Subject: Fluorescence spectrophotometer for teaching and routine laboratories

Hello,

We supply school, college and small water-testing laboratories, and we need a benchtop fluorescence spectrophotometer of our own. We expect to sell about 1,000 a year. Price decides many of these orders, so it belongs in the lower middle of the market.

Samples are excited at 365 nm. The user chooses any emission wavelength from 400 to 600 nm and can read the setting on the instrument. It should be right within 3 nm, pass a band no wider than 15 nm, and stay put if the bench is knocked. The result appears as four digits, after zeroing on a blank, and goes to a computer by RS-232 through a nine-pin D-sub socket. Many solutions look clear to the eye, and the rooms are bright.

Samples come in standard 10 mm cuvettes, 12.5 x 12.5 x 45 mm, read 15 mm above the bottom. Students will spill a whole cuvette, 4 ml of water or ethanol, into the sample compartment. None of it may reach the electrics. The outside is wiped with 70% ethanol. The compartment must open with one hand and stay open by itself. Nobody who opens it with the power on may be exposed to ultraviolet.

The instrument has a place 400 mm wide and 360 mm deep, under a shelf 230 mm above the bench. One person carries it, so 8 kg is the limit. It runs on 110 to 240 V through a detachable lead with an IEC 60320 C13 connector, and may draw 40 W at most.

Our works builds small laboratory instruments by hand. Only two of our fitters can align optics, so that job must be quick, and tooling has to pay for itself at this volume.

Regards

---

**What the brief fixes**

The light is faint, the room is bright and the user is a student. I work with these cases:
- 4 ml spilled into the compartment
- a hand leaning on the open lid, 40 N
- a mains plug pushed in with 50 N
- the wavelength control forced against its end with 500 N mm, about 12 N at finger and thumb

**Decisions**

**1. One excitation colour needs only an LED.** A xenon arc with its own monochromator would give any excitation, but a 75 W lamp alone breaks the 40 W limit. A 365 nm LED takes 3.6 V x 20 mA = 0.07 W. A silica lens gathers its light and a 365 nm filter removes its tail.

**2. A grating picks the emission band.** Filters in a wheel would need 200 / 15 = 13.3, so 14 pieces. At 28 mm pitch that is a 150 mm wheel, and it still gives steps instead of any wavelength. A 1,200 lines/mm grating with 100 mm mirrors and 1.5 mm slits passes at most 833 x 1.5 / 100 = 12.5 nm. The second order of scattered 365 nm light falls at 730 nm, beyond the range, so no order filter is needed. The light path crosses itself and fits a box 129 mm square at its rim.

**3. The sample is viewed at a right angle.** The LED beam ends on the black wall opposite, not in the detector. A second lens stands about midway between cuvette and entrance slit and images the lit liquid at about life size. The detector is a photomultiplier, which multiplies the weak signal before any amplifier adds noise. Its bought socket contains the high-voltage converter, so the harness carries only low voltage to it.

**4. One turn of a knob covers the range.** Nobody asks for scanning, so a motor, driver and home sensor would only add cost.
- A knob straight on the grating fails: one nanometre is 0.037 degrees, or 0.014 mm at the rim of a 42 mm knob.
- A sine bar with a 48 mm arm needs 6 mm of travel for 200 nm. That is 12 turns of a 0.5 mm screw, plus a counter.
- A spiral cam gives one degree of knob for each nanometre, 0.37 mm at the rim, and carries the dial on the same shaft.

The cam is brass. It pushes a 6 mm pin, 48 mm from the grating's axis, where a nanometre is only 0.03 mm. The knob shaft is therefore ground to 7.99 mm, and its bush is reamed after pressing in. A return spring of about 3 N keeps the pin on the cam.

**5. The setting must hold itself.** A friction spring (1.2 mm wire, 16.8 mm mean diameter, two active coils, compressed 12 mm) gives 81,500 x 1.2^4 / (8 x 16.8^3 x 2) x 12 = 27 N. It presses an acetal washer on the cam at a mean radius of 9 mm. With friction of 0.2 that holds 27 x 0.2 x 9 = 49 N mm. The return spring reaches the knob with less than 4 N mm. Flats on the bush stop the washer from turning, so the spring doesn't wind up.

**6. Two fitters align every instrument.** Each mirror mount is drawn against a 42 N spring by three screws through the housing wall. Yaw, pitch and focus are set from outside, with the box shut and a mercury lamp at the entrance. Slots in the dial correct the scale by about 8 nm each way.

**7. Spills go down and out.** The chamber floor falls 1 degree to a 5 mm drain, whose hose passes through the base. Four millilitres over 89 x 78 mm is 0.6 mm deep. Every screw in the floor stands on a boss at least 3.5 mm above it, and both light ports start higher still.

**8. The lid is light trap and safety switch.** Its skirt hangs round a blackened kerb at the opening. It needs no latch: its weight keeps it shut, and past upright it leans on the console. A magnet in the lid holds a reed switch closed. Lifting the lid is meant to cut the LED and the high voltage at about 4 degrees, before the light trap opens at about 7. Both angles are estimates.

**9. Steel carries, plastic covers.** A 3 mm steel bed carries the optics, chamber and electrics. The cover is 3 mm ABS over about 0.25 m2, some 0.8 kg. In 1 mm steel it would weigh 2.0 kg and take the instrument to about 8.2 kg, over the limit.

**Making, at 1,000 a year**
- Cover, lid, panel, keys, knob and cap, hinge keepers, chamber and front block: injection moulded ABS, with draft and cored bosses. The visible shapes and the chamber's sloping floor justify the moulds.
- Monochromator housing: gravity die cast aluminium, milled on feet, rim and ports.
- Bed, bracket, drive plate, arm and dial: laser cut. Of these, only the bracket is bent.
- Base pan: laser-cut blank, drawn in one stroke, so it needs generous radii.
- Shafts, bushes, lens tube and LED barrel: turned, with the fits that matter cut in one chucking.
- Cam, cuvette holder and photomultiplier shield: milled.
- Membrane and foam seals: cut on steel-rule dies.
- Bought: mirrors, grating, lenses, filter, photomultiplier and socket, 25 W supply, C14 inlet, switch, D-sub, display and fasteners.

**Assembly**
1. Screw the supply to the bed, then the pan with its feet and front block.
2. Fit mirrors, slits, lens tube and shield to the housing. Build cam, springs, arm and grating on the drive plate, and close the box over two dowels.
3. Fit the photomultiplier and screw the unit to the bed. Add dial and pointer, and align.
4. Slide the chamber over the lens tube and screw it down. Fit the hose, then the LED module from inside, then the cuvette holder.
5. Fit main board and socket bracket, then wire and earth them.
6. Build window, lid, panel and membrane into the cover. Plug in the display lead, lower the cover and screw it from below.
7. Fit knob and cap, then test earth, light leaks and mercury lines.

**Check against the brief**
- Excitation at 365 nm: met, by LED and filter.
- 400 to 600 nm: met, 355 to 655 nm between stops.
- Band of 15 nm: to be tested. The slits pass 12.5 nm at most, and the mirrors' blur widens that a little.
- Right within 3 nm: to be tested. The pointer adds 1.1 nm of parallax at 45 degrees (1.0 mm x tan 45 / 0.91 mm per nm), the steepest view past the shelf's edge when the instrument stands at the back of its place. A lower eye, which a longer window lets in, makes it more: 1.9 nm at 60 degrees.
- Setting readable: missed as drawn. The dial has lines every 2 nm but no figures, and beyond about 47 degrees the window's front edge hides the pointer, which leaves hardly any view under the shelf. Before release the figures must be added and the window must reach further towards the user.
- Setting stays put: holds against the return spring; the knock is to be tested.
- Four digits, blank and RS-232: display, keys and socket are there; the circuit boards are drawn bare, and their circuits and software are still to be designed, then tested.
- Clear-looking solutions, bright room: to be tested. The lit column lies across the upright slit, so only about 1.5 mm of its length is used. The signal this leaves must be worked out for the weakest solution, which the buyer must name.
- Cuvette read at 15 mm: met, beam at 60 mm less cuvette bottom at 45 mm.
- Spill of 4 ml: standing liquid stays below every opening but the drain. A splash against the lens port, which only foam seals, is to be tested. The drain empties onto the bench under the instrument, so a shallow tray must be added there.
- Wiping with 70% ethanol: to be tested on the ABS.
- Opens with one hand, stays open: met, at 134 degrees.
- No ultraviolet on opening: to be tested. The reed switch is wired to the main board, but the circuit there is still to be designed, and a reed that sticks closed would leave the LED lit, so a second lid switch in series must be added.
- Space: met by the body, 360 x 320 x 203 mm, and by the lid, which swings up to about 225 mm. That leaves only 5 mm under the shelf, so the fingers must let go of its front edge and push its inner face. The plugs on the left side have only about 49 mm from the inlet's face, so angled ones must be specified and their fit is to be tested.
- 8 kg: met, about 7 kg by estimate.
- Mains lead and voltage: met, a C14 inlet takes the C13 lead and the supply accepts 100 to 240 V.
- 40 W: met, 25 W / 0.8 = 31 W at full supply load.
- Load cases: the wavelength stops hold, 500 / 18 = 28 N, which bends a 3 mm steel pin at 28 x 3 / 2.65 = 32 MPa. The lid's hinge under 40 N and the socket bracket under 50 N are still to be worked out.
- Price and payback of tooling: not costed.
- Quick alignment: to be tested. One nanometre is only about 9 degrees of a mirror's yaw screw, so it takes a steady hand.

Two more weaknesses stay open. There is no shutter, so the sample is lit whenever the lid is shut and the power is on; the main board must light the LED only for a reading. Changing the LED module means taking out the cuvette holder first, and the buyer must be asked whether that will do.

design.py (build123d, millimetres) builds the pieces and their assembly, and ends with product, the parts list, where each made piece names the folder of its shop programs. Its other words: bodies: what moves as one, the first standing still; joins: how the copies of a body hold; joints: a tree, each at 0 in the pose drawn; after: joints that move first; holds_by: the pair that keeps a setting, or hand, or load; loose: taken away before the rest moves; stops: copies that meet at the end of a range; loops: pins that close a linkage; followers: pushed along until they touch; springs: their two ends; order: each copy with the way it comes from, and how far; show: about six seconds of the product at work; bends: pressed aside as the other moves; yearly: how many are made in a year; spec: the ratings, loads, sizes and flows of such a product; harnesses: wires and cables with their ends, holds and runs, cut to length; tolerances: datums, sizes and fits that matter, by piece. Part 1 of 3:

FILE: design.py
"""Benchtop fluorescence spectrophotometer: LED source, hand-dialled crossed Czerny-Turner monochromator,"""
from functools import cache
from math import asin, cos, degrees, radians, sin, tan

from build123d import *


def radial(r, angle):
    return Vector(r * cos(radians(angle)), r * sin(radians(angle)))


def slope(angle):
    return tan(radians(angle))


def at(place, z):
    return Pos(Vector(place).X, Vector(place).Y, z)


UP, DOWN = (Align.CENTER, Align.CENTER, Align.MIN), (Align.CENTER, Align.CENTER, Align.MAX)
CUT, FLIP, SIDES = Mode.SUBTRACT, Rot(180, 0, 0), (-1, 1)
ABOVE, BELOW, LEFT, RIGHT, BEHIND, AHEAD = (0, 0, 1), (0, 0, -1), (-1, 0, 0), (1, 0, 0), (0, 1, 0), (0, -1, 0)

# Cover
WIDTH, DEPTH, RIM, WALL, EDGE_R, COVE_R = 360, 320, 32, 3, 8, 10
SIDE_LEAN, FRONT_LEAN, BACK_LEAN, DECK_SLOPE, CONSOLE_LEAN = 6.5, 8, 10, 4, 30
DECK_Z, COVE_Y, RIDGE_Z, EAVE_Z = 105, -6, 205.5, 152
DECK_Y = -DEPTH / 2 + (DECK_Z - RIM) * slope(FRONT_LEAN)
NOTCH_X, NOTCH_W, NOTCH_H = -75.5, 9, 10
BAY_Y, BAY_W, BAY_H = 60, 112, 49  # opening for the sockets, low in the left wall


def deck(y):
    return DECK_Z + (y - DECK_Y) * slope(DECK_SLOPE)


DECK = Plane((0, 0, deck(0)), x_dir=(1, 0, 0), z_dir=(0, -slope(DECK_SLOPE), 1))
CONSOLE = Plane((0, COVE_Y, deck(COVE_Y)), x_dir=(1, 0, 0), z_dir=(0, -1, slope(CONSOLE_LEAN)))

# Lid and its well
LID_X, LID_W, LID_BACK, LID_BOW, WELL_Z, WELL_W, WELL_DRAFT = -69.5, 107.2, -30.2, 6.5, 89, 108, 2
MOUTH, MOUTH_Y, KERB, SKIRT_W = (89, 78), -98.5, 2.5, 100.4  # light trap under the lid
HINGE, PIN_D, PIN_L = Vector(LID_X, -42, 107.5), 3, 12
LID_OPEN, LUG, LUG_BORE = 134.3, 4, 3.1  # opened, it leans on the console
KEEPER, KEEPER_T, KEEPER_X, KEEPER_Z, KEEPER_SCREWS, SILL = (8, 22), 2.5, 62.5, 100, [(0, -7), (0, 7)], 4.5
KEEPERS = [Pos(LID_X, HINGE.Y, KEEPER_Z) * Rot(0, 0, turn) * Pos(KEEPER_X, 0) for turn in (180, 0)]
MAGNET, MAGNET_D, MAGNET_T = Vector(-105, -122, 70.5), 6, 3

# Panel: x across, y up the console, z out of it
PANEL = CONSOLE.location * Pos(0, 52.5, 0)
FILM, FILM_T, OVERLAY_T, PANEL_T, BEAD = (296, 79), 0.25, 0.125, 2.5, 3
DISPLAY, DISPLAY_AT, DIGIT_PITCH = (50.3, 19), (-70, 14), 12.7  # standard 0.56 inch display
LAMPS = [(-25, 5 + 6 * k) for k in range(4)]
KEY_PITCH = 24
KEYS = [(-113 + KEY_PITCH * k, -27) for k in range(4)]
KEY, KEY_TOP, KEY_TRAVEL, WINDOW_PLAY, LAMP_D = (13.5, 9), PANEL_T + FILM_T - 0.1, 0.3, 0.35, 3
KEY_FIELD, KEY_FIELD_AT, KEY_FIELD_Z = (108, 28), (-77, -22.5), PANEL_T - 0.5  # sunk behind film and overlay, which are unglued there and give with a key
STEM, STEM_TOP, KEY_SOCKET, KEY_RIM = 3.8, 7.3, 2.2, 1  # 12 x 12 tactile switch
PANEL_SCREWS = [(x, y) for x in (-141, 0, 141) for y in (-30, 30)]  # from behind, into bosses that pass through the cover
PANEL_SEAT, PANEL_HOLE, BOSS_D, PILOT_D = WALL + 1, 7, 6, 2.3
FACE_BOARD, FACE_BOARD_X, FACE_BOARD_Z, PCB_T = (116, 70), -71, -6.5, 1.6
FACE_BOSSES = [(FACE_BOARD_X + x, 30) for x in (-53, 53)] + [(x + KEY_PITCH / 2, y) for x, y in KEYS[::2]]
HATCH = (122, 75)  # opening in the cover behind the panel

# Knob and window
KNOB = Vector(83.5, -70)
KNOB_D, KNOB_Z, KNOB_H, KNOB_DRAFT, FLUTES, CAP_D = 42, 113, 17.5, 3, 40, 34
CAP_Z, CAP_T, HOOK_R, HOOK, BARB = KNOB_H - 1.6, 2, 11, (1.2, 4), 0.4  # the cap snaps in over the knob's screw, and prises out
PRY, COLLAR_BORE, COLLAR_T = (2, 4, 1), 28, 2  # notches under the cap's rim, and the deck's collar inside the knob
WINDOW_X, WINDOW, WINDOW_T, LABEL_X, LABEL_W = 32.5, (26.5, 16), 1.5, 13.5, 32
WINDOW_AT = DECK.location * Pos(WINDOW_X, KNOB.Y / cos(radians(DECK_SLOPE)), -0.3 - WINDOW_T)

# Base
PAN, PAN_Z, PAN_T, PAN_R, PAN_DRAFT = (322, 282), 12, 1.2, 14, 15
BED, BED_Z, BED_T = (347, 307), 34, 3
FLOOR = BED_Z + BED_T
FEET = [(x, y) for x in (-133, 133) for y in (-107, 107)]
BLOCK_X, BLOCK_W, BLOCK_Y, BLOCK_TOP, BLOCK_T, BLOCK_NOTCHES = -69, 99, -152, 31.5, 2.5, 34.5
BLOCK_SCREWS = [(BLOCK_X + x, -122) for x in (-30, 30)]
PAN_SCREWS = [(x, y) for x in (-167.5, 167.5) for y in (-147.5, 147.5)]
PILLARS = [(x, y, length) for y, length in ((-124, 55), (124, 110)) for x in (-149, 149)]

# Light path
BEAM, FOCAL, THROW, FOLD, LINES = 60, 100, 65, 30, 1200
CELL, ENTRANCE = Vector(LID_X, -76), Vector(-6, -76)
COLLIMATOR = ENTRANCE + radial(FOCAL, 0)
GRATING = COLLIMATOR + radial(THROW, 180 - FOLD)
FOCUSER = GRATING + radial(THROW, -2 * FOLD)
EXIT = FOCUSER + radial(FOCAL, 90)
MIRRORS = [at(p, BEAM) * Rot(0, 0, turn) for p, turn in ((COLLIMATOR, 180 - FOLD / 2), (FOCUSER, 90 + FOLD / 2))]
PORTS = [Plane((ENTRANCE.X, ENTRANCE.Y, BEAM), x_dir=(0, 1, 0), z_dir=(-1, 0, 0)), Plane((EXIT.X, EXIT.Y, BEAM), x_dir=(-1, 0, 0), z_dir=(0, 1, 0))]
OPTIC, OPTIC_T, SLIT, SLIT_T, PORT_D, PORT_SCREWS, FLANGE_D, FLANGE_T = 25, 6, (1.5, 8), 0.2, 10, 38, 45, 4
LENS_D, LENS_EDGE, APERTURE, RING_T, FILTER_T = 12.7, 2.5, 11, 2, 3.5
SM05, SM1, SM_PITCH, SM_DEPTH, RUN_OUT = 13.59, 26.29, 0.635, 0.69, 2  # SM05 and SM1 optical threads
TUBE_D, TUBE_L, TUBE_SEAT, TUBE_COLLAR, SEAL_D, SEAL_BORE = 16, 37, 30, 13.2, 28, 15.6
SPIGOT_D, SPIGOT_L, BARREL_D, BARREL_L, BARREL_MOUTH, BARREL_FLAT = 30, 13, 20, 45, 27, 16.5
FILTER_THREAD, FILTER_SEAT, LENS_SEAT, LED_SCREWS, LED_HOLE, LED_WALL = 3, 10.5, 17.5, 39, 5.1, 4
SHIELD, SHIELD_Z, SHIELD_WINDOW, PMT_OFFSET, PMT_BORE, CATHODE, SOCKET_SCREWS = 50, 25, 14, 27, 31, 49, [(-15, -15), (15, 15)]
BASE_BORE, BASE_DEPTH = 34, 18  # the tube's 11-pin base, JEDEC B11-88, is 32.2 across
O_RING, O_RING_SEAT = (34, 1.5), (37.6, 1.2)  # light seal under the socket
PMT = Pos(EXIT.X, EXIT.Y + SLIT_T + PMT_OFFSET, BEAM + CATHODE)

# Sample chamber
CHAMBER_TOP, CHAMBER_T, CHAMBER_DRAFT, GASKET_W, GASKET_T, LED_SEAT = 82.5, 2.5, 1, 8, 5, 8
DRAIN, DRAIN_Z, FALL, DRAIN_D, SPOUT_L, HOSE, CHAMBER_SLIDE = Vector(LID_X, MOUTH_Y), FLOOR + 2, 1, 5, 13, (11, 8, 26), 25  # spills leave through the base
CHAMBER_SCREWS = [DRAIN + Vector(35, -27) * s for s in SIDES]
REED, REED_AT = (5, 6, 23), Pos(LID_X - MOUTH[0] / 2 - CHAMBER_T, MAGNET.Y, CHAMBER_TOP) * Rot(0, -CHAMBER_DRAFT, 0) * Pos(0, 0, -CHAMBER_T)
BACK_WALL = Plane((LID_X, MOUTH_Y + MOUTH[1] / 2, CHAMBER_TOP), x_dir=RIGHT, z_dir=(0, 1, -slope(CHAMBER_DRAFT)))
SOURCE = BACK_WALL.shift_origin(Vector(CELL.X, CELL.Y, BEAM).project_to_plane(BACK_WALL))  # the LED module is changed from inside the chamber
CUVETTE, CUVETTE_H, POCKET, POCKET_H, CELL_BEAM = 12.5, 45, 12.8, 30, 15  # standard 10 mm cuvette, beam height 15
HOLDER, TOWER, HOLDER_SCREWS, RELIEF, RELIEF_D, POCKET_R, LEAD_IN, BEAM_D, BEAM_FLARE = (50, 20), 24, 40, 10.6, 4.5, 3.1, 0.8, 5, 9
HOLDER_Z, HOLDER_EAR = 43.5, 4  # it stands clear of the wet floor, on two blind bosses
HOLDER_FOOT = BEAM - CELL_BEAM - HOLDER_Z
LEAF_T, LEAF_W, LEAF_EYE, LEAF_SLOT, LEAF_SCREW, LEAF_KNEE, LEAF_PRESS = 0.4, 3.5, 7, 4.2, 8, 13.5, 0.6
LEAF_R, NOSE_R, LEAF_RAMP, LEAF_ENTRY, LEAF_TIP = 2, 8, 40, 20, 8

# Monochromator
BOX, BOX_R, BOX_T, BOX_DRAFT, BOX_TOP, BOX_FLOOR, EAR_Z, STOCK, PLATE_T, MIRROR_ROOM = 129, 6, 4, 1.5, 80, 42, 43, 1, 4, 32
BOX_AT = Vector(COLLIMATOR.X + MIRROR_ROOM - BOX / 2, FOCUSER.Y - MIRROR_ROOM + BOX / 2)
BOX_SCREWS = [BOX_AT + Vector(x, y) for x in (-59, 59) for y in (-59, 59)]
DOWEL_OFFSET, DOWEL_SLOT, DOWEL_WAY = 7, 4.5, 45  # two dowels set the drive plate on the housing, in a hole and a slot
DOWELS = [BOX_SCREWS[0] + Vector(DOWEL_OFFSET, 0), BOX_SCREWS[3] - Vector(0, DOWEL_OFFSET)]
EAR_HOLE, EARS = 3.8, [(15, 6), (30, -141), (134, -55)]
PLATE_TOP = BOX_TOP + PLATE_T

# Three screws draw each mirror mount against a spring. With the box shut and lit, they set yaw, pitch and focus from outside, and trim the wavelength zero
MOUNT, MOUNT_SCREWS, MOUNT_TAP, COUNTERSINK = (18, 30, OPTIC), [(11.5, 0), (-8.5, -9), (-8.5, 9)], 9, 6.7
PUSH_D, PUSH_WIRE, PUSH_SEAT = 9, 1.1, (9.5, 9)
MOUNTS = [m * Rot(flip, 0, 0) * Pos(-OPTIC_T, 0) * Rot(0, 0, FOLD / 2) for m, flip in zip(MIRRORS, (0, 180))]
MOUNT_WALL = MIRROR_ROOM - OPTIC_T * cos(radians(FOLD / 2))
HEAD_SEAT = MOUNT_WALL + (BOX_TOP + STOCK - BEAM - MOUNT_SCREWS[2][1]) * slope(BOX_DRAFT)
ADJUSTERS = [m * Pos(-HEAD_SEAT, y, z) * Rot(0, -90, 0) for m in MOUNTS for y, z in MOUNT_SCREWS]
PUSH_L = MOUNT_WALL - BOX_T - (BOX_TOP + STOCK - BEAM + PUSH_D / 2) * slope(BOX_DRAFT) - MOUNT[0] + PUSH_SEAT[1]

# Wavelength drive, one degree of the knob for each nanometre
SHORTEST, LONGEST, SET_AT = 355, 655, 450
SHAFT_D, PLAY, SHAFT_FLAT, FLAT_Z, SHAFT_TOP, HEAD_D, HEAD_T = 8, 0.05, 3, 111, 124, 12, 2
JOURNAL_D, UNDERCUT_D = SHAFT_D - 0.01, 7.6  # H7/g6, greased, as 0.03 at the cam is a nanometre: the knob shaft is ground, and its bush is reamed to size after pressing in
TENON_D, TENON_L, TENON_PLAY, TENON_FLAT = 6, 6, 0.03, 2.25
BUSH_SEAT, BUSH_D, BUSH_FLATS, BUSH_FLAT_L, BUSH_Z, ARM_Z, ARM_T = 12, 15, 12, 4, 79.5, 93.5, 5
BUSH_LOW, BUSH_HIGH, BUSH_PRESS = BUSH_Z - PLATE_TOP, ARM_Z - 0.1 - PLATE_TOP, 0.03  # H7/s6
ARM_L, ARM_TAIL, ARM_ANGLE, FOLLOWER_D = 48, 20, -6, 6
CAM_Z, CAM_T, HUB_D, HUB_Z, CUP_D, CUP_TOP, STOP_R, STOP_ANGLE = 87.5, 5, 26, 94, 21, 93, 18, 275
DIAL_D, DIAL_BORE, DIAL_Z, DIAL_T, DIAL_SCREWS, DIAL_TAP, DIAL_DRILL = 120, 13, 100, 1, [radial(10, a) for a in (60, 180, 300)], 4.8, 5.6
CLIP_Z, CLIP_BORE, CLIP_D, CLIP_T, SET_FLAT = DIAL_Z + DIAL_T, 6, 12, 0.7, 5  # DIN 6799: it takes the friction spring's thrust, and sets the height of cam and dial
POINTER_W, POINTER_T, POINTER_R, POINTER_GAP, POINTER_POINT, POINTER_SCREWS = 8, 0.5, 1, 0.5, (8, 0.5), [(-76, 0), (-68, 0)]
POINTER_Z = CLIP_Z + POINTER_GAP + POINTER_T / 2 - PLATE_TOP
POINTER_LINE = [(-81, POINTER_T / 2), (-62.5, POINTER_T / 2), (-62.5, POINTER_Z), (-52, POINTER_Z)]  # from the knob's axis: heel, two bends, tip
BRAKE_D, BRAKE_WIRE, WASHER_T, PULL_D, PULL_WIRE, PULL_Z = 18, 1.2, 1.5, 5, 0.5, 89
BRAKE_L = CUP_TOP - WASHER_T - PLATE_TOP
SET_SCREW_Z = (HUB_Z + DIAL_Z) / 2
ARM = Pos(GRATING) * Rot(0, 0, ARM_ANGLE)
ANCHORS = [GRATING - radial(ARM_TAIL, ARM_ANGLE), Vector(18, -10)]
STOPS = [KNOB + radial(STOP_R, STOP_ANGLE + SET_AT - nm + way * 2 * degrees(asin(PIN_D / 2 / STOP_R))) for nm, way in ((SHORTEST, 1), (LONGEST, -1))]

# Electrics
MAIN_BOARD, MAIN_AT, MAIN_Z = (110, 76), Vector(75, 98), BED_Z + 10
MAIN_HOLES = [Vector(x, y) for x in (-50, 50) for y in (-33, 33)]
SUPPLY, SUPPLY_AT, SUPPLY_SCREWS = (78, 51, 28), Vector(-35, 100), [Vector(-27.5, 0), Vector(27.5, 0)]
BRACKET_W, BRACKET_H, BRACKET_FOOT, BRACKET_T = 132, 49, 14, 1.5
BRACKET = Plane((-168, BAY_Y, 62), x_dir=(0, -1, 0), z_dir=(-1, 0, 0))
BRACKET_SCREWS = [(-159.5, BAY_Y + y) for y in (-54, 9, 54)]
INLET_X, INLET, INLET_SCREWS, SWITCH_X, SWITCH, SERIAL_X, SERIAL, SERIAL_SCREWS = -32, (27, 31), 36, 4, (12.7, 19), 37, (19.2, 10.8), 25
EARTH, BOND = Vector(-120, 135), BRACKET.location * Pos(SWITCH_X, 17, -BRACKET_T) * FLIP  # earth studs of bed and bracket
EARTH_WASHER, EARTH_NUT, EARTH_RING = 0.5, 3.2, 1
DISPLAY_BUS = ["+5V", "GND", "KEY1", "KEY2", "KEY3", "KEY4", "LOAD", "MOSI", "SCK"]
TIES = {"reed": (-130, -60, 90), "chamber": (-25, 30, 0), "serial": (-95, 45, 0), "supply": (-55, 64, 0), "switch": (-118, 76, 90)}  # bars for cable ties, by place and heading
WASHER, TOOTHED = 0.5, 0.4  # ISO 7089 and DIN 6798, M3
PAN_HEADS = {3: (5.6, 2.4), 4: (8, 3.1), 2.9: (5.5, 2.4)}  # ISO 7045 and ISO 7049

# Mains switch: the ball end of the rocker's sprung plunger sits in the vee of the contact blade, and throws it over centre onto the fixed contact
ROCKER_TRAVEL, ROCKER_HEEL, OVERTRAVEL, TRUNNION_D, SWITCH_WELL, SWITCH_FLOOR = 24, -2, 0.15, 2, (5, 12), -10
BLADE_W, BLADE_T, BLADE_VEE, WING_Y, WING_Z, CONTACT_L, CRADLE_Z = 4.6, 0.5, 35, 4, 2.6, 1.4, -9
PLUNGER_D, PLUNGER_L, GUIDE_D, GUIDE_L = 3, 4, 4.6, 4.5
CLICK_WIRE, CLICK_SEAT = 0.4, 2  # four active coils, 5.2 long when free
THROW_R = (PLUNGER_D / 2 + BLADE_T) / sin(radians(BLADE_VEE))
BLADE_TILT = degrees(asin(-CRADLE_Z * sin(radians(ROCKER_TRAVEL / 2)) / THROW_R)) - ROCKER_TRAVEL / 2
PLUNGER_Z = -THROW_R * sin(radians(BLADE_TILT)) / sin(radians(ROCKER_TRAVEL / 2))
SWITCH_AT, GUIDE = BRACKET.location * Pos(SWITCH_X, 0), Rot(-ROCKER_TRAVEL / 2, 0, 0)
PLUNGER_AT, BLADE_AT = SWITCH_AT * GUIDE * Pos(0, 0, PLUNGER_Z), SWITCH_AT * Pos(0, 0, CRADLE_Z) * Rot(BLADE_TILT, 0, 0)


def grating_angle(nm):
    """First order, in degrees from the mirror position."""
    return degrees(asin(nm * LINES / 2e6 / cos(radians(FOLD / 2))))


RULED = grating_angle(SET_AT) - 1.5 * FOLD  # the way the grating looks
ARM_SCREW = RULED + 90 - ARM_ANGLE  # arm and carrier are screwed on two flats of the shaft that lie in line, which fixes the angle between them


def arm_swing(nm):
    return grating_angle(nm) - grating_angle(SET_AT)


def cam_point(nm):
    """Where the follower touches the cam at this wavelength."""
    before, centre, after = ((GRATING + radial(ARM_L, ARM_ANGLE + arm_swing(n)) - KNOB).rotate(Axis.Z, n - SET_AT) for n in (nm - 0.1, nm, nm + 0.1))
    return centre + (after - before).normalized().rotate(Axis.Z, 90) * (FOLLOWER_D / 2)


# ---------------------------------------------------------------- mouldings

def cover_body(inset):
    under = RIM - 20
    with BuildPart() as body:
        with BuildSketch(Plane.YZ) as side:
            Polygon((DEPTH / 2 + (RIM - under) * slope(BACK_LEAN), under), (DEPTH / 2 - (EAVE_Z - RIM) * slope(BACK_LEAN), EAVE_Z),
                    (COVE_Y + (RIDGE_Z - deck(COVE_Y)) * slope(CONSOLE_LEAN), RIDGE_Z), (COVE_Y, deck(COVE_Y)), (DECK_Y, DECK_Z),
                    (-DEPTH / 2 - (RIM - under) * slope(FRONT_LEAN), under), align=None)
            if inset:
                offset(amount=-inset, kind=Kind.INTERSECTION)
            fillet(side.vertices().sort_by_distance((COVE_Y, deck(COVE_Y)))[0], COVE_R + inset)
        extrude(amount=WIDTH, both=True)
        for s in SIDES:
            split(bisect_by=Plane((s * WIDTH / 2, 0, RIM), z_dir=(s, 0, slope(SIDE_LEAN))).offset(-inset), keep=Keep.BOTTOM)
        cove = body.edges().filter_by(Axis.X).filter_by_position(Axis.Y, COVE_Y - COVE_R, COVE_Y + COVE_R)
        fillet((body.edges() - cove).filter_by_position(Axis.Z, RIM, RIDGE_Z + 1), EDGE_R - inset)
        split(bisect_by=Plane.XY.offset(RIM))
    return body.part


@cache
def well(grow):
    with BuildPart() as room:
        with BuildSketch(Plane.XY.offset(WELL_Z - grow)):
            with Locations((LID_X, LID_BACK + 0.7 + grow)):
                RectangleRounded(WELL_W + 2 * grow, DEPTH / 2, 0.5 + grow, align=(Align.CENTER, Align.MAX))
        extrude(amount=30, taper=-WELL_DRAFT)
    return room.part


def cover_outside():
    """The cover filled solid: all that shows from above."""
    with BuildPart() as kerb:
        with BuildSketch(Plane.XY.offset(WELL_Z)):
            with Locations((LID_X, MOUTH_Y)):
                RectangleRounded(MOUTH[0] + 2 * KERB, MOUTH[1] + 2 * KERB, 4 + KERB)
        extrude(amount=25, taper=0.6)
        split(bisect_by=DECK.offset(-WALL - 1.5), keep=Keep.BOTTOM)
    with BuildPart() as cover:
        add(cover_body(0))
        add(well(0), mode=CUT)
        add(kerb.part)
        with BuildSketch(Plane((LID_X, HINGE.Y, WELL_Z))):  # sills keep spills out of the hinge slots
            with GridLocations(WELL_W, 0, 2, 1):
                RectangleRounded(4, 9, 1)
        extrude(amount=SILL, taper=1)
        with BuildSketch(Plane.XY.offset(WELL_Z - WALL)):
            with Locations((LID_X, MOUTH_Y)):
                RectangleRounded(*MOUTH, 4)
        extrude(amount=30, taper=-0.6, mode=CUT)
        with BuildSketch(Plane(WINDOW_AT).offset(WINDOW_T)):  # shallow field round the window, running in under the knob
            with Locations((LABEL_X - WINDOW_X, 0)):
                RectangleRounded(KNOB.X - LABEL_X, LABEL_W, 1.5, align=(Align.MIN, Align.CENTER))
        extrude(amount=1, mode=CUT)
        with BuildSketch(Plane(WINDOW_AT)):
            RectangleRounded(WINDOW[0] + 0.3, WINDOW[1] + 0.3, 1.15)
        extrude(amount=2, taper=-5, mode=CUT)
        with BuildSketch(Plane((KNOB.X, KNOB.Y, KNOB_Z + 3))):  # a collar keeps spills out of the drive
            Circle(COLLAR_BORE / 2 + COLLAR_T)
        extrude(amount=-8, taper=-1)
    return cover.part


def cover_moulding():
    with BuildPart() as room:
        add(cover_body(WALL))
        add(well(WALL), mode=CUT)
        for x, y, length in PILLARS:
            with Locations((x, y, FLOOR + length)):
                Cone(5, 5.4, 30, align=UP, mode=CUT)
                Cylinder(2.5, 6, align=UP)
                Cone(2.3, 2.1, 11, align=UP)
        with Locations(*KEEPERS), Locations(*KEEPER_SCREWS):
            Cone(BOSS_D / 2, BOSS_D / 2 + 0.15, 11, align=UP, mode=CUT)
            Cylinder(PILOT_D / 2, 8.5, align=UP)
        with Locations(*[PANEL * Pos(*p, -PANEL_SEAT) for p in PANEL_SCREWS]):
            Cone(6.3, 10.7, 2, align=UP, mode=CUT)
    with BuildPart() as slots:  # they hold the hinge pins from above
        with BuildSketch(Plane.YZ.offset(LID_X)):
            with Locations((HINGE.Y, HINGE.Z)):
                Circle(PIN_D / 2 + 0.1)
                Trapezoid(PIN_D + 1.2, 25, 90 - degrees(asin(0.5 / 25)), align=(Align.CENTER, Align.MAX))
        extrude(amount=WELL_W / 2 + 2 * WALL, both=True)
        add(well(0), mode=CUT)
        with Locations((LID_X, HINGE.Y, WELL_Z)):
            Box(WELL_W, 20, 20, align=DOWN, mode=CUT)
    with BuildPart() as cover:
        add(cover_outside())
        add([room.part, slots.part], mode=CUT)
        with Locations(PANEL * Pos(FACE_BOARD_X, 0)):
            Box(*HATCH, 4 * WALL, mode=CUT)
        with BuildSketch(Plane.XY.offset(DIAL_Z)):
            with Locations(KNOB):
                Circle(COLLAR_BORE / 2)  # with the knob off, a driver reaches the dial's screws
            with Locations((WINDOW_X, KNOB.Y)):
                RectangleRounded(WINDOW[0] - 2.4, WINDOW[1] - 2.4, 1)
        extrude(amount=20, taper=1, mode=CUT)
        with BuildSketch(Plane.XZ.offset(DEPTH / 2)):
            with Locations((NOTCH_X, RIM)):
                Trapezoid(NOTCH_W + 0.2, NOTCH_H - NOTCH_W / 2, 89, align=(Align.CENTER, Align.MIN))
            with Locations((NOTCH_X, RIM + NOTCH_H - NOTCH_W / 2)):
                Circle(NOTCH_W / 2)
        extrude(amount=-3 * WALL, mode=CUT)
        with BuildSketch(Plane.YZ.offset(-WIDTH / 2)) as bay:
            with Locations((BAY_Y, RIM)):
                Trapezoid(BAY_W + 2, BAY_H, 89, align=(Align.CENTER, Align.MIN))
            fillet(bay.vertices().group_by(Axis.Y)[-1], 3)
        extrude(amount=4 * WALL, mode=CUT)
    return cover.part


def make_cover():
    with BuildPart() as cover:
        add(cover_moulding())
        with Locations(*[PANEL * Pos(p) for p in PANEL_SCREWS]):
            Cylinder(PANEL_HOLE / 2, 4 * WALL, mode=CUT)
    return cover.part


def lid_body(inset, width):
    """Flush with deck and front at its sides, bowed out between them."""
    front = -DEPTH / 2 + (WELL_Z - RIM) * slope(FRONT_LEAN)
    radius = (LID_W ** 2 / 4 + LID_BOW ** 2) / 2 / LID_BOW
    with BuildPart() as body:
        with Locations((0, front - LID_BOW + radius, WELL_Z + 0.5)):
            Cone(radius - inset, radius - inset - 40 * slope(FRONT_LEAN), 40, align=UP)
        Box(width, DEPTH, 2 * RIDGE_Z, align=(Align.CENTER, Align.MAX, Align.MIN), mode=Mode.INTERSECT)
        split(bisect_by=DECK.offset(-inset), keep=Keep.BOTTOM)
        fillet(body.faces().sort_by(Axis.Z)[-1].edges().sort_by(Axis.Y)[0], EDGE_R - inset)
    return body.part


def lid_moulding():
    with BuildPart() as ribs:
        with BuildSketch(Plane.XY.offset(WELL_Z)):
            with Locations((0, MOUTH_Y + 1.5)):
                RectangleRounded(SKIRT_W, MOUTH[1] + 17, 4)
        extrude(amount=30, taper=-0.6)
        with BuildSketch(Plane.XY.offset(WELL_Z)):
            with Locations((0, MOUTH_Y + 1.5)):
                RectangleRounded(SKIRT_W - 3, MOUTH[1] + 14, 2.5)
        extrude(amount=30, taper=0.6, mode=CUT)
        with BuildSketch(Plane.YZ):  # cut back to swing past the kerb
            Polygon((-72, WELL_Z), (LID_BACK, WELL_Z), (LID_BACK, 99.5), (-57, 99.5), align=None)
        extrude(amount=LID_W, both=True, mode=CUT)
        with BuildSketch(Plane.XY.offset(HINGE.Z - 4)):
            with Locations(*[(s * (LID_W - LUG) / 2, HINGE.Y - 3) for s in SIDES]):
                RectangleRounded(LUG + 0.6, 14, 0.5)
        extrude(amount=15, taper=-0.6)
        with BuildSketch(Plane((0, HINGE.Y, HINGE.Z - 2))):  # stops for the pins' inner ends
            with GridLocations(LID_W - PIN_L - 2.2, 0, 2, 1):
                RectangleRounded(1.8, 5, 0.5)
        extrude(amount=15, taper=-0.6)
        with Locations(MAGNET - Vector(LID_X, 0, 0)):
            Cone(MAGNET_D / 2 + 1.5, MAGNET_D / 2 + 1.9, 40, align=UP)
            Cylinder(MAGNET_D / 2 + 0.1, MAGNET_T, align=UP, mode=CUT)
            Cone(MAGNET_D / 2 - 0.3, MAGNET_D / 2 - 0.7, 40, align=UP, mode=CUT)
        split(bisect_by=DECK.offset(-1), keep=Keep.BOTTOM)
    with BuildPart() as lid:
        add(lid_body(0, LID_W + 2))
        add(lid_body(WALL, LID_W + 4), mode=CUT)
        add(ribs.part)
        for s in SIDES:
            split(bisect_by=Plane((s * LID_W / 2, 0, WELL_Z), z_dir=(s, 0, slope(0.6))), keep=Keep.BOTTOM)
        split(bisect_by=Plane((0, LID_BACK, HINGE.Z), z_dir=(0, 1, slope(1))), keep=Keep.BOTTOM)
        fillet(lid.edges().filter_by(Axis.X).sort_by(Axis.Z)[-1], 2)
    return lid.part


def make_lid():
    with BuildPart() as lid:
        add(lid_moulding())
        with Locations(*[Plane((s * LID_W / 2, HINGE.Y, HINGE.Z), z_dir=(s, 0, 0)) for s in SIDES]):
            Hole(LUG_BORE / 2, LUG + 1)
    return lid.part


def make_hinge_keeper():
    """Screwed under the deck: its rib shuts the hinge slot, carries the pin and keeps the lid in the middle; its post shuts the pin in."""
    under, pin = KEEPER_Z - KEEPER_T, LID_W / 2 + PIN_L / 2 + 0.1
    with BuildPart() as keeper:
        with BuildSketch(Plane.XY.offset(-KEEPER_T)):
            RectangleRounded(*KEEPER, 3)
        extrude(amount=KEEPER_T, taper=1)
        for start, end, z in ((LID_W / 2, KEEPER_X, HINGE.Z - LUG_BORE / 2), (pin, KEEPER_X, HINGE.Z + 1), (WELL_W / 2 + 0.5, WELL_W / 2 + WALL, WELL_Z + SILL - 1)):
            with BuildSketch(Plane((start - KEEPER_X, 0, -KEEPER_T))):
                Rectangle(end - start, PIN_D, align=(Align.MIN, Align.CENTER))
            extrude(amount=z - under, taper=1)
        with Locations(*KEEPER_SCREWS):
            Hole(1.7)
    return keeper.part


def panel_windows():
    play = WINDOW_PLAY
    with BuildSketch() as windows:
        with Locations(DISPLAY_AT):
            RectangleRounded(DISPLAY[0] + 2 * play, DISPLAY[1] + 2 * play, 0.6)
        with Locations(*KEYS):
            RectangleRounded(KEY[0] + 2 * play, KEY[1] + 2 * play, 1 + play)
    return windows.sketch


def make_panel():
    with BuildPart() as panel:
        with BuildSketch():
            RectangleRounded(FILM[0] + 2 * BEAD + 1, FILM[1] + 2 * BEAD + 1, BEAD + 1)
        extrude(amount=PANEL_T + 0.7, taper=1)
        fillet(panel.edges().group_by(Axis.Z)[-1], 1)
        with BuildSketch(Plane.XY.offset(PANEL_T)):
            RectangleRounded(FILM[0] + 0.6, FILM[1] + 0.6, 1.8)
        extrude(amount=1, taper=-10, mode=CUT)
        with BuildSketch(Plane((*KEY_FIELD_AT, KEY_FIELD_Z))):
            RectangleRounded(*KEY_FIELD, 3)
        extrude(amount=1, taper=-10, mode=CUT)
        with BuildSketch():
            add(panel_windows())
            with Locations(*LAMPS):
                Circle(1.7)
        extrude(amount=PANEL_T, mode=CUT)
        for places, height in ((FACE_BOSSES, -FACE_BOARD_Z), (PANEL_SCREWS, PANEL_SEAT - 0.2)):
            with Locations(*places):
                Cone(BOSS_D / 2, BOSS_D / 2 + height * slope(1), height, align=DOWN)
                Hole(PILOT_D / 2)
    return panel.part


def make_film():
    """The membrane's adhesive spacer: it leaves the overlay free over keys, digits and lamps."""
    with BuildPart() as film:
        with BuildSketch():
            RectangleRounded(*FILM, 1.5)
            add(panel_windows(), mode=CUT)
            with Locations(*LAMPS):
                Circle(LAMP_D / 2, mode=CUT)
        extrude(amount=FILM_T)
    return film.part


def make_overlay():
    """The membrane's face: one unbroken sheet, which seals the panel and is pressed in over the keys."""
    with BuildPart() as overlay:
        with BuildSketch():
            RectangleRounded(*FILM, 1.5)
        extrude(amount=OVERLAY_T)
    return overlay.part


@cache
def make_key():
    """A flat pad behind the overlay; z = 0 lies on the top of the switch's stem."""
    with BuildPart() as key:
        with BuildSketch(Plane.XY.offset(-KEY_SOCKET)):
            RectangleRounded(*KEY, 1)
        extrude(amount=KEY_SOCKET + KEY_TOP - FACE_BOARD_Z - STEM_TOP, taper=1)
        fillet(key.edges().group_by(Axis.Z)[-1], 0.5)
        with BuildSketch(Plane.XY.offset(-KEY_SOCKET)):  # a rim behind the panel keeps it in
            RectangleRounded(KEY[0] + 2 * KEY_RIM, KEY[1] + 2 * KEY_RIM, 1 + KEY_RIM)
        extrude(amount=KEY_RIM, taper=1)
        with BuildSketch():  # four crush ribs grip the stem
            Rectangle(STEM + 0.3, STEM + 0.3)
            with PolarLocations(STEM / 2 - 0.045 + 0.5, 4):
                Circle(0.5, mode=CUT)
        extrude(amount=-KEY_SOCKET, mode=CUT)
        with BuildSketch(Plane.XY.offset(-KEY_SOCKET)):
            with GridLocations(8.6, 0, 2, 1):
                RectangleRounded(2, 6, 0.5)
        extrude(amount=KEY_SOCKET, taper=1, mode=CUT)
    return key.part


def make_knob():
    web = SHAFT_TOP - KNOB_Z
    with BuildPart() as knob:
        Cone(KNOB_D / 2, KNOB_D / 2 - KNOB_H * slope(KNOB_DRAFT), KNOB_H, align=UP)
        fillet(knob.edges().group_by(Axis.Z)[-1], 1.5)
        with Locations(*[Rot(0, 0, 360 * k / FLUTES) * Pos(KNOB_D / 2 + 0.6, 0, 0) * Rot(0, -KNOB_DRAFT, 0) for k in range(FLUTES)]):
            Cylinder(1.2, 2 * KNOB_H + 2, mode=CUT)
        with BuildSketch(Plane.XZ):
            Polygon((6.3, 0), (KNOB_D / 2 - 3, 0), (KNOB_D / 2 - 3.6, web), (6.5, web), align=None)
            Polygon((0, web + 2), (CAP_D / 2 - 1.7, web + 2), (CAP_D / 2 - 1.5, CAP_Z), (CAP_D / 2, CAP_Z), (CAP_D / 2, KNOB_H), (0, KNOB_H), align=None)
        revolve(axis=Axis.Z, mode=CUT)
        with BuildSketch(Plane.XY.offset(web)):
            Circle(SHAFT_D / 2)
            split(bisect_by=Plane.YZ.offset(SHAFT_FLAT + PLAY), keep=Keep.BOTTOM)
        extrude(amount=-web, taper=-0.6, mode=CUT)
        Hole(1.7, KNOB_H)
        with PolarLocations(HOOK_R + 0.05, 2):
            Box(HOOK[0] + 1, HOOK[1] + 0.6, KNOB_H, align=(Align.MAX, Align.CENTER, Align.MIN), mode=CUT)
    return knob.part


def make_cap():
    catch = SHAFT_TOP - KNOB_Z - CAP_Z
    with BuildPart() as cap:
        Cylinder(CAP_D / 2 - 0.45, CAP_T, align=UP)
        fillet(cap.edges().group_by(Axis.Z)[-1], 0.6)
        with BuildSketch(Plane.XZ):
            Polygon((HOOK_R - HOOK[0], 0), (HOOK_R - HOOK[0] + 0.1, catch - 2), (HOOK_R - 0.05, catch - 2), (HOOK_R + BARB, catch - 0.8), (HOOK_R + BARB, catch - BARB), (HOOK_R, catch), (HOOK_R, 0), align=None)
            mirror(about=Plane.YZ)
        extrude(amount=HOOK[1] / 2, both=True)
        with PolarLocations(CAP_D / 2 - 0.4, 2):
            Box(*PRY, align=(Align.MAX, Align.CENTER, Align.MIN), mode=CUT)
    return cap.part


def chamber_room():
    """Its floor falls to the drain from all sides."""
    with BuildPart() as room:
        with BuildSketch(Plane((LID_X, MOUTH_Y, CHAMBER_TOP))):
            RectangleRounded(*MOUTH, 4)
        extrude(amount=FLOOR - CHAMBER_TOP, taper=CHAMBER_DRAFT)
        with BuildSketch(Plane(DRAIN, x_dir=RIGHT, z_dir=AHEAD)):
            Polygon((0, DRAIN_Z), (DRAIN_D, DRAIN_Z), (MOUTH[0], DRAIN_Z + (MOUTH[0] - DRAIN_D) * slope(FALL)), (MOUTH[0], WELL_Z), (0, WELL_Z), align=None)
        revolve(axis=Axis(DRAIN, ABOVE), mode=Mode.INTERSECT)
        fillet(room.faces().filter_by(GeomType.CONE).sort_by(SortBy.AREA)[-1].edges().filter_by_position(Axis.Z, DRAIN_Z + 0.5, BEAM), 1.5)
    return room.part


def make_chamber():
    feet = [CELL + Vector(s * HOLDER_SCREWS / 2, 0) for s in SIDES]
    with BuildPart() as chamber:
        for grow, depth in ((CHAMBER_T, CHAMBER_TOP - FLOOR), (GASKET_W, CHAMBER_T)):
            with BuildSketch(Plane((LID_X, MOUTH_Y, CHAMBER_TOP))):
                RectangleRounded(MOUTH[0] + 2 * grow, MOUTH[1] + 2 * grow, 4 + grow)
            extrude(amount=-depth, taper=CHAMBER_DRAFT)
        fillet(chamber.edges().group_by(Axis.Z)[0], 1.5 + CHAMBER_T)
        with BuildSketch(SOURCE.offset(LED_SEAT)):
            Circle(SPIGOT_D / 2 + 2.3)
            with GridLocations(LED_SCREWS, 0, 2, 1):
                Circle(4)
        extrude(amount=1 - LED_SEAT, taper=-2)
        add(chamber_room(), mode=CUT)
        with Locations(SOURCE.offset(LED_SEAT)):
            Cone(SPIGOT_D / 2 + 0.05, SPIGOT_D / 2 + 0.35, LED_SEAT + 2, align=DOWN, mode=CUT)
            with GridLocations(LED_SCREWS, 0, 2, 1):
                Cone(1.7, 1.95, LED_SEAT + 1, align=DOWN, mode=CUT)
        with Locations(PORTS[0]):
            Cylinder(TUBE_D / 2 + 1, 25, align=UP, mode=CUT)
        with Locations(*[at(p, HOLDER_Z) for p in feet + CHAMBER_SCREWS]):  # all screws stand on bosses, above a spill
            Cone(4.1, 4, HOLDER_Z - DRAIN_Z, align=DOWN)
        with Locations(*[at(p, HOLDER_Z) for p in feet]):
            Hole(2, 5)
        with Locations(*CHAMBER_SCREWS):
            Cylinder(1.7, HOLDER_Z, align=UP, mode=CUT)
        with Locations(at(DRAIN, FLOOR - SPOUT_L)):
            Cone(HOSE[1] / 2 + 0.15, HOSE[1] / 2 + 0.3, SPOUT_L, align=UP)
            Cone(DRAIN_D / 2 + 0.2, DRAIN_D / 2, SPOUT_L + CHAMBER_T, align=UP, mode=CUT)
    return chamber.part


def block_body(inset):
    low = PAN_Z - BLOCK_T + inset
    with BuildPart() as body:
        with BuildSketch(Plane((BLOCK_X, BLOCK_Y + inset, low))):
            RectangleRounded(BLOCK_W - 2 * inset, 50, 5 - inset, align=(Align.CENTER, Align.MIN))
        extrude(amount=BLOCK_TOP - low, taper=-3)
        fillet(body.edges().group_by(Axis.Z)[0], 4 - inset)
    return body.part


def make_front_block():
    top, back = BLOCK_TOP, BLOCK_SCREWS[0][1] + 10
    with BuildPart() as block:
        add(block_body(0))
        add(block_body(BLOCK_T), mode=CUT)
        with BuildSketch(Plane.YZ):  # the cheeks follow the pan, the floor runs on under it
            cheek = -PAN[1] / 2 - 0.8
            Polygon((cheek, PAN_Z), (back, PAN_Z), (back, 0), (0, 0), (0, top), (cheek - (top - PAN_Z) * slope(PAN_DRAFT), top), align=None)
        extrude(amount=WIDTH, both=True, mode=CUT)
        with BuildSketch(Plane.XZ.offset(-BLOCK_Y)):
            with Locations(*[(NOTCH_X + s * BLOCK_NOTCHES / 2, top - 5) for s in SIDES]):
                Circle(5)
                Polygon((-5, 0), (5, 0), (5.2, 8), (-5.2, 8), align=None)
        extrude(amount=BLOCK_T + 0.5, both=True, mode=CUT)
        with Locations(*BLOCK_SCREWS):
            Cylinder(2.4, PAN_Z, align=UP, mode=CUT)
    return block.part


# ---------------------------------------------------------------- sheet

def pan_body(inset):
    """The pan filled solid, under a wide slab; inset by its thickness, the room inside."""
    under, shift = BED_Z - PAN_T + inset, inset * slope(45 - PAN_DRAFT / 2)
    with BuildPart() as body:
        with BuildSketch(Plane.XY.offset(PAN_Z + inset)):
            RectangleRounded(PAN[0] - 2 * shift, PAN[1] - 2 * shift, PAN_R - shift)
        extrude(amount=under - PAN_Z - inset, taper=-PAN_DRAFT)
        with Locations((0, 0, under)):
            Box(WIDTH + 80, DEPTH + 80, 20, align=UP)
        fillet(body.edges().group_by(Axis.Z)[0], 5 - inset)
        fillet(body.faces().filter_by(Plane.XY).sort_by(Axis.Z)[1].inner_wires()[0].edges(), 3 + inset)
    return body.part


PAN_HOLES = [(p, 5.4) for p in FEET + BLOCK_SCREWS] + [(p, 3.8) for p in PAN_SCREWS] + [(p[:2], 10) for p in PILLARS] + [((DRAIN.X, DRAIN.Y), HOSE[0] + 0.5)]


def make_pan():
    with BuildPart() as pan:
        with BuildSketch():
            RectangleRounded(*BED, 6)
            for place, d in PAN_HOLES:
                with Locations(place):
                    Circle(d / 2, mode=CUT)
        extrude(amount=FLOOR)
        add(pan_body(0), mode=Mode.INTERSECT)
        add(pan_body(PAN_T), mode=CUT)
    return pan.part


BED_THREADS = [(p, 3) for p in PAN_SCREWS + EARS + CHAMBER_SCREWS + BRACKET_SCREWS]
BED_SEATS = [(MAIN_AT + p, 4.2) for p in MAIN_HOLES] + [(EARTH, 4)]


def bed_blank():
    with BuildSketch() as blank:
        RectangleRounded(*BED, 6)
        with Locations((EXIT.X, EXIT.Y + SHIELD / 2)):
            RectangleRounded(SHIELD + 6, SHIELD + 6, 3, mode=CUT)
        with Locations(DRAIN - Vector(CHAMBER_SLIDE / 2, 0)):  # the spout's way, as the chamber slides over the lens tube
            SlotCenterToCenter(CHAMBER_SLIDE, HOSE[1] + 1.5, mode=CUT)
        with Locations(*[p[:2] for p in PILLARS]):
            Circle(2.4, mode=CUT)
        with Locations(*[SUPPLY_AT + p for p in SUPPLY_SCREWS]):
            Circle(1.8, mode=CUT)
        with Locations(*[Pos(x, y) * Rot(0, 0, heading) for x, y, heading in TIES.values()]), GridLocations(0, 8, 1, 2):
            SlotOverall(8, 4, mode=CUT)
    return blank.sketch


def make_bed():
    with BuildPart() as bed:
        extrude(bed_blank(), BED_T)
        for place, d in BED_THREADS + BED_SEATS:
            with Locations(place):
                Hole(d / 2)
    return bed.part


def bracket_holes():
    with BuildSketch() as holes:
        for x, size in ((INLET_X, INLET), (SWITCH_X, SWITCH), (SERIAL_X, SERIAL)):  # IEC 60320 C14, rocker, nine-pin D-sub
            with Locations((x, 0)):
                RectangleRounded(size[0] + 0.4, size[1] + 0.4, 0.5)
        with Locations(*[(x + s * pitch / 2, 0) for x, pitch in ((INLET_X, INLET_SCREWS), (SERIAL_X, SERIAL_SCREWS)) for s in SIDES]):
            Circle(1.65)
    return holes.sketch


def make_bracket():
    x, t = BRACKET.origin.X, BRACKET_T
    with BuildPart() as bracket:
        with BuildSketch(Plane.XZ.offset(-BAY_Y)) as angle:
            Polygon((x, FLOOR), (x + BRACKET_FOOT, FLOOR), (x + BRACKET_FOOT, FLOOR + t), (x + t, FLOOR + t), (x + t, FLOOR + BRACKET_H), (x, FLOOR + BRACKET_H), align=None)
            fillet(angle.vertices().sort_by_distance((x + t, FLOOR + t))[0], t)
            fillet(angle.vertices().sort_by_distance((x, FLOOR))[0], 2 * t)
        extrude(amount=BRACKET_W / 2, both=True)
        extrude(BRACKET * bracket_holes(), -t, mode=CUT)
        with Locations(*BRACKET_SCREWS):
            Cylinder(1.8, FLOOR + t, align=UP, mode=CUT)
        with Locations(BOND):
            Hole(2, t)
    return bracket.part


def make_gasket():
    with BuildPart() as gasket:
        with BuildSketch():
            RectangleRounded(MOUTH[0] + 2 * GASKET_W, MOUTH[1] + 2 * GASKET_W, 4 + GASKET_W)
            RectangleRounded(MOUTH[0] + 1, MOUTH[1] + 1, 4.5, mode=CUT)
        extrude(amount=GASKET_T)
    return gasket.part


@cache
def make_ring(outside, bore, height):
    with BuildPart() as ring:
        Cylinder(outside / 2, height, align=UP)
        Hole(bore / 2)
    return ring.part


def make_port_seal():
    return make_ring(SEAL_D, SEAL_BORE, GASKET_T)


def make_friction_washer():
    """Keyed on the bush's flats, so that the brake's torque doesn't wind up the spring."""
    with BuildPart() as washer:
        with BuildSketch():
            Circle(CUP_D / 2 - 0.5)
            with BuildSketch(mode=CUT):
                Circle(BUSH_D / 2 + 0.15)
                Rectangle(CUP_D, BUSH_FLATS + 0.2, mode=Mode.INTERSECT)
        extrude(amount=WASHER_T)
    return washer.part


def make_window():
    with BuildPart() as window:
        with BuildSketch():
            RectangleRounded(*WINDOW, 1)
        extrude(amount=WINDOW_T)
    return window.part


def make_slit():
    with BuildPart() as slit:
        with BuildSketch():
            RectangleRounded(FLANGE_D, 20, 2)
            Rectangle(*SLIT, mode=CUT)
            with GridLocations(PORT_SCREWS, 0, 2, 1):
                Circle(2.15, mode=CUT)
        extrude(amount=SLIT_T)
    return slit.part


TICK_R, TICKS = 54, [(180 + nm - SET_AT, 14 if nm % 50 == 0 else 10 if nm % 10 == 0 else 6) for nm in range(360, 651, 2)]  # angle and length


def make_dial():
    with BuildPart() as dial:
        with BuildSketch():
            Circle(DIAL_D / 2)
            Circle(DIAL_BORE / 2 + 0.1, mode=CUT)
            with PolarLocations(DIAL_SCREWS[0].length, 3, 60):  # slots, to correct the scale
                SlotOverall(6, 3.6, rotation=90, mode=CUT)
        extrude(amount=DIAL_T)
        for size in {length for _, length in TICKS}:
            with Locations(*[Rot(0, 0, angle) * Pos(TICK_R - size / 2, 0, DIAL_T) for angle, length in TICKS if length == size]):
                Box(size, 0.2, 0.3, align=DOWN, mode=CUT)
    return dial.part


def pointer_outline(tip):
    heel, taper, half, point = POINTER_LINE[0][0], tip - POINTER_POINT[0], POINTER_W / 2, POINTER_POINT[1] / 2
    with BuildSketch() as outline:
        Polygon((heel, -half), (taper, -half), (tip, -point), (tip, point), (taper, half), (heel, half), align=None)
        with Locations(*POINTER_SCREWS):
            Circle(1.7, mode=CUT)
    return outline.sketch


def make_pointer():
    """Screwed to the drive plate; its point lies just over the ticks."""
    with BuildPart() as pointer:
        with BuildSketch(Plane.XZ):
            with BuildLine():
                FilletPolyline(*POINTER_LINE, radius=POINTER_R + POINTER_T / 2)
            trace(line_width=POINTER_T)
        extrude(amount=POINTER_W, both=True)
        extrude(pointer_outline(POINTER_LINE[-1][0]), 2 * POINTER_Z, both=True, mode=Mode.INTERSECT)
    return pointer.part


def leaf_line():
    """Middle line of the leaf spring, as (x, z) in the holder: root, knee, nose, tip."""
    root, bend = -TOWER / 2 - LEAF_T / 2, NOSE_R + LEAF_T / 2
    corner = bend * cos(radians((LEAF_RAMP - LEAF_ENTRY) / 2)) / cos(radians((LEAF_RAMP + LEAF_ENTRY) / 2)) - bend
    nose = POCKET / 2 - CUVETTE + LEAF_PRESS - LEAF_T / 2 + corner
    rise, tip = LEAF_KNEE + (nose - root) / slope(LEAF_RAMP), radial(LEAF_TIP, 90 + LEAF_ENTRY)
    return [(root, LEAF_SCREW), (root, LEAF_KNEE), (nose, rise), (nose + tip.X, rise + tip.Y)]


def make_leaf_spring():
    with BuildPart() as leaf:
        with BuildSketch(Plane.XZ):
            with BuildLine():
                FilletPolyline(*leaf_line(), radius=[LEAF_R + LEAF_T / 2, NOSE_R + LEAF_T / 2])
            trace(line_width=LEAF_T)
        extrude(amount=LEAF_W / 2, both=True)
        with Locations(Pos(-TOWER / 2, 0, LEAF_SCREW) * Rot(0, -90, 0)):
            Cylinder(LEAF_EYE / 2, LEAF_T, align=UP)
            Hole(1.6)
    return leaf.part


PLATE_SEATS = [(KNOB, BUSH_SEAT), (GRATING, BUSH_SEAT)] + [(p, PIN_D) for p in STOPS + ANCHORS[1:] + DOWELS[:1]]


def plate_blank():
    with BuildSketch() as blank:
        with Locations(BOX_AT):
            RectangleRounded(BOX, BOX, BOX_R)
        with Locations(*BOX_SCREWS):
            Circle(1.8, mode=CUT)
    return blank.sketch

def make_drive_plate():
    with BuildPart() as plate:
        extrude(plate_blank(), PLATE_T)
        for place, d in PLATE_SEATS + [(KNOB + p, 3) for p in POINTER_SCREWS]:
            with Locations(place):
                Hole(d / 2)
        with BuildSketch(Plane(DOWELS[1])):
            SlotOverall(DOWEL_SLOT, PIN_D, rotation=DOWEL_WAY)
        extrude(amount=PLATE_T, mode=CUT)
    return plate.part


ARM_SEATS = [(-ARM_TAIL, PIN_D, 4), (0, SHAFT_D, 9), (ARM_L, FOLLOWER_D, 5)]  # place, bore, radius round it


def arm_blank():
    with BuildSketch() as blank:
        Polygon((-ARM_TAIL, -4), (0, -4), (0, -5), (ARM_L, -5), (ARM_L, 5), (0, 5), (0, 4), (-ARM_TAIL, 4), align=None)
        for x, _, r in ARM_SEATS:
            with Locations((x, 0)):
                Circle(r)
        fillet(blank.vertices().filter_by_position(Axis.X, -10, 10).filter_by(lambda v: abs(v.Y) > 3), 3)
    return blank.sketch


def make_arm():
    with BuildPart() as arm:
        extrude(arm_blank(), ARM_T)
        for x, d, _ in ARM_SEATS:
            with Locations((x, 0)):
                Hole(d / 2)
        with Locations(Plane((0, 0, ARM_T / 2), z_dir=radial(1, ARM_SCREW))):
            Cylinder(1.5, 10, align=UP, mode=CUT)
    return arm.part


# ---------------------------------------------------------------- cast, milled and turned

def housing_casting():
    """Gravity die casting, parted at its underside, with stock on rim, ports and feet."""
    under, top = FLOOR + 1, BOX_TOP + STOCK
    with BuildPart() as box:
        for place, size, r in ((BOX_AT, (BOX, BOX), BOX_R), (ENTRANCE + radial(3 - STOCK, 0), (6, FLANGE_D + 3), 1), (EXIT - radial(3 - STOCK, 90), (FLANGE_D + 3, 6), 1)):
            with BuildSketch(Plane.XY.offset(under)):
                with Locations(place):
                    RectangleRounded(*size, r)
                offset(amount=(top - under) * slope(BOX_DRAFT))
            extrude(amount=top - under, taper=BOX_DRAFT)
        for place, turn in zip(EARS, (0, 180, -90)):
            with BuildSketch(Plane.XY.offset(under)):
                with Locations(Pos(place) * Rot(0, 0, turn) * Pos(0, -2)):
                    RectangleRounded(16, 18, 6)
            extrude(amount=EAR_Z + STOCK - under, taper=3)
            with Locations((*place, under)):
                Cone(5, 6, 1 + STOCK, align=DOWN)
        with BuildPart(mode=CUT) as room:
            with BuildSketch(Plane.XY.offset(top)) as plan:
                with Locations(BOX_AT):
                    Rectangle(BOX - 2 * BOX_T, BOX - 2 * BOX_T)
                with Locations(*BOX_SCREWS[1:3]):
                    Circle(4.5, mode=CUT)
                with Locations(Pos(BOX_SCREWS[0]), Pos(BOX_SCREWS[3]) * Rot(0, 0, 90)):
                    SlotCenterToCenter(2 * DOWEL_OFFSET, 9, mode=CUT)
                with Locations(Pos(ENTRANCE + Vector(12.5, 11)), Pos(EXIT - Vector(11, 12.5)) * Rot(0, 0, 90)):  # baffles hide the grating from both slits
                    SlotOverall(24, 3.5, mode=CUT)
                fillet([v for v in plan.vertices() if max(map(abs, Vector(v) - BOX_AT)) > BOX / 2 - BOX_T - 0.1], 3)
            extrude(amount=BOX_FLOOR - top, taper=BOX_DRAFT)
            fillet(room.edges().group_by(Axis.Z)[0], 1.5)
    return box.part


def make_housing():
    with BuildPart() as box:
        add(housing_casting())
        split(bisect_by=Plane.XY.offset(FLOOR))
        split(bisect_by=Plane.XY.offset(BOX_TOP), keep=Keep.BOTTOM)
        with Locations(*PORTS):
            Box(FLANGE_D + 8, 60, 5, align=UP, mode=CUT)
            Hole(PORT_D / 2, 12)
            with GridLocations(PORT_SCREWS, 0, 2, 1):
                Hole(2, 12)
        with Locations(*ADJUSTERS), Locations((0, 0, STOCK)):
            CounterSinkHole(1.7, COUNTERSINK / 2 + STOCK, 2 * BOX_T, 90)
        with Locations(*[at(p, BOX_TOP) for p in DOWELS]):
            CounterBoreHole(PIN_D / 2 - 0.1, PIN_D / 2, PIN_L / 2, PIN_L / 2 + 1)
        with Locations(*[(*p, EAR_Z + STOCK) for p in EARS]):
            CounterBoreHole(EAR_HOLE / 2, 5, STOCK, 10)
        with Locations(*[Pos(p.X, p.Y, BOX_TOP) for p in BOX_SCREWS]):
            Hole(1.5, 8)
            Hole(1.25, 11)
    return box.part


def make_mirror_mount():
    """A wedge, the same either way up; the origin lies in the middle of the mirror's seat."""
    back = Plane((-MOUNT[0], 0, 0), x_dir=BEHIND, z_dir=LEFT)
    with BuildPart() as mount:
        Box(2 * MOUNT[0], *MOUNT[1:])
        split(bisect_by=Plane((0, 0, 0), z_dir=radial(1, -FOLD / 2)), keep=Keep.BOTTOM)
        with Locations(back):
            Hole(PUSH_SEAT[0] / 2, PUSH_SEAT[1])
            with Locations(*MOUNT_SCREWS):
                CounterBoreHole(1.25, 1.5, MOUNT_TAP, MOUNT_TAP + 1.5)
    return mount.part


CARRIER_FRONT, CARRIER_BACK, CARRIER_TOP, CARRIER_FOOT, CARRIER_SCREW = 5, 11, BUSH_Z - BEAM, -15, 16.25


def make_grating_carrier():
    """The ruled face lies on the axis and looks along x."""
    with BuildPart() as carrier:
        with BuildSketch(Plane.XZ):
            Polygon((-CARRIER_BACK, CARRIER_FOOT), (-1, CARRIER_FOOT), (-1, -OPTIC / 2), (-OPTIC_T, -OPTIC / 2), (-OPTIC_T, OPTIC / 2 + 0.5),
                    (CARRIER_FRONT, OPTIC / 2 + 0.5), (CARRIER_FRONT, CARRIER_TOP), (-CARRIER_BACK, CARRIER_TOP), align=None)
        extrude(amount=OPTIC / 2, both=True)
        with Locations((0, 0, CARRIER_TOP)):
            Hole(TENON_D / 2, 8)
        with Locations(Plane((0, 0, CARRIER_SCREW), z_dir=BEHIND)):
            Cylinder(1.5, OPTIC, align=UP, mode=CUT)
    return carrier.part


def cam_outline():
    with BuildSketch() as outline:
        with BuildLine():
            spiral = Spline(*[cam_point(nm) for nm in range(SHORTEST - 10, LONGEST + 11, 5)])
            Line(spiral @ 1, spiral @ 0)
        make_face()
        fillet(outline.vertices().sort_by_distance(spiral @ 1)[0], 1)
    return outline.sketch


def make_cam():
    with BuildPart() as cam:
        extrude(cam_outline(), CAM_T, dir=(0, 0, 1))
        Cylinder(HUB_D / 2, DIAL_Z - CAM_Z, align=UP)
        Cylinder(DIAL_BORE / 2, CLIP_Z - CAM_Z, align=UP)
        Cylinder(CUP_D / 2, CUP_TOP - CAM_Z, align=UP, mode=CUT)
        Cylinder(BUSH_D / 2 + 0.5, HUB_Z - CAM_Z, align=UP, mode=CUT)
        Hole(SHAFT_D / 2)
        with Locations(radial(STOP_R, STOP_ANGLE)):
            Hole(PIN_D / 2)
        with Locations(*[at(p, DIAL_Z - CAM_Z) for p in DIAL_SCREWS]):  # blind, to leave the friction face whole
            CounterBoreHole(1.25, 1.5, DIAL_TAP, DIAL_DRILL)
        with Locations((0, 0, SET_SCREW_Z - CAM_Z)):
            Cylinder(2, HUB_D, rotation=(0, 90, 0), align=UP, mode=CUT)
    return cam.part


BEAM_PORTS = [Plane((x, y, BEAM - HOLDER_Z), z_dir=(x, y, 0)) for x, y in ((0, HOLDER[1] / 2), (0, -HOLDER[1] / 2), (TOWER / 2, 0))]
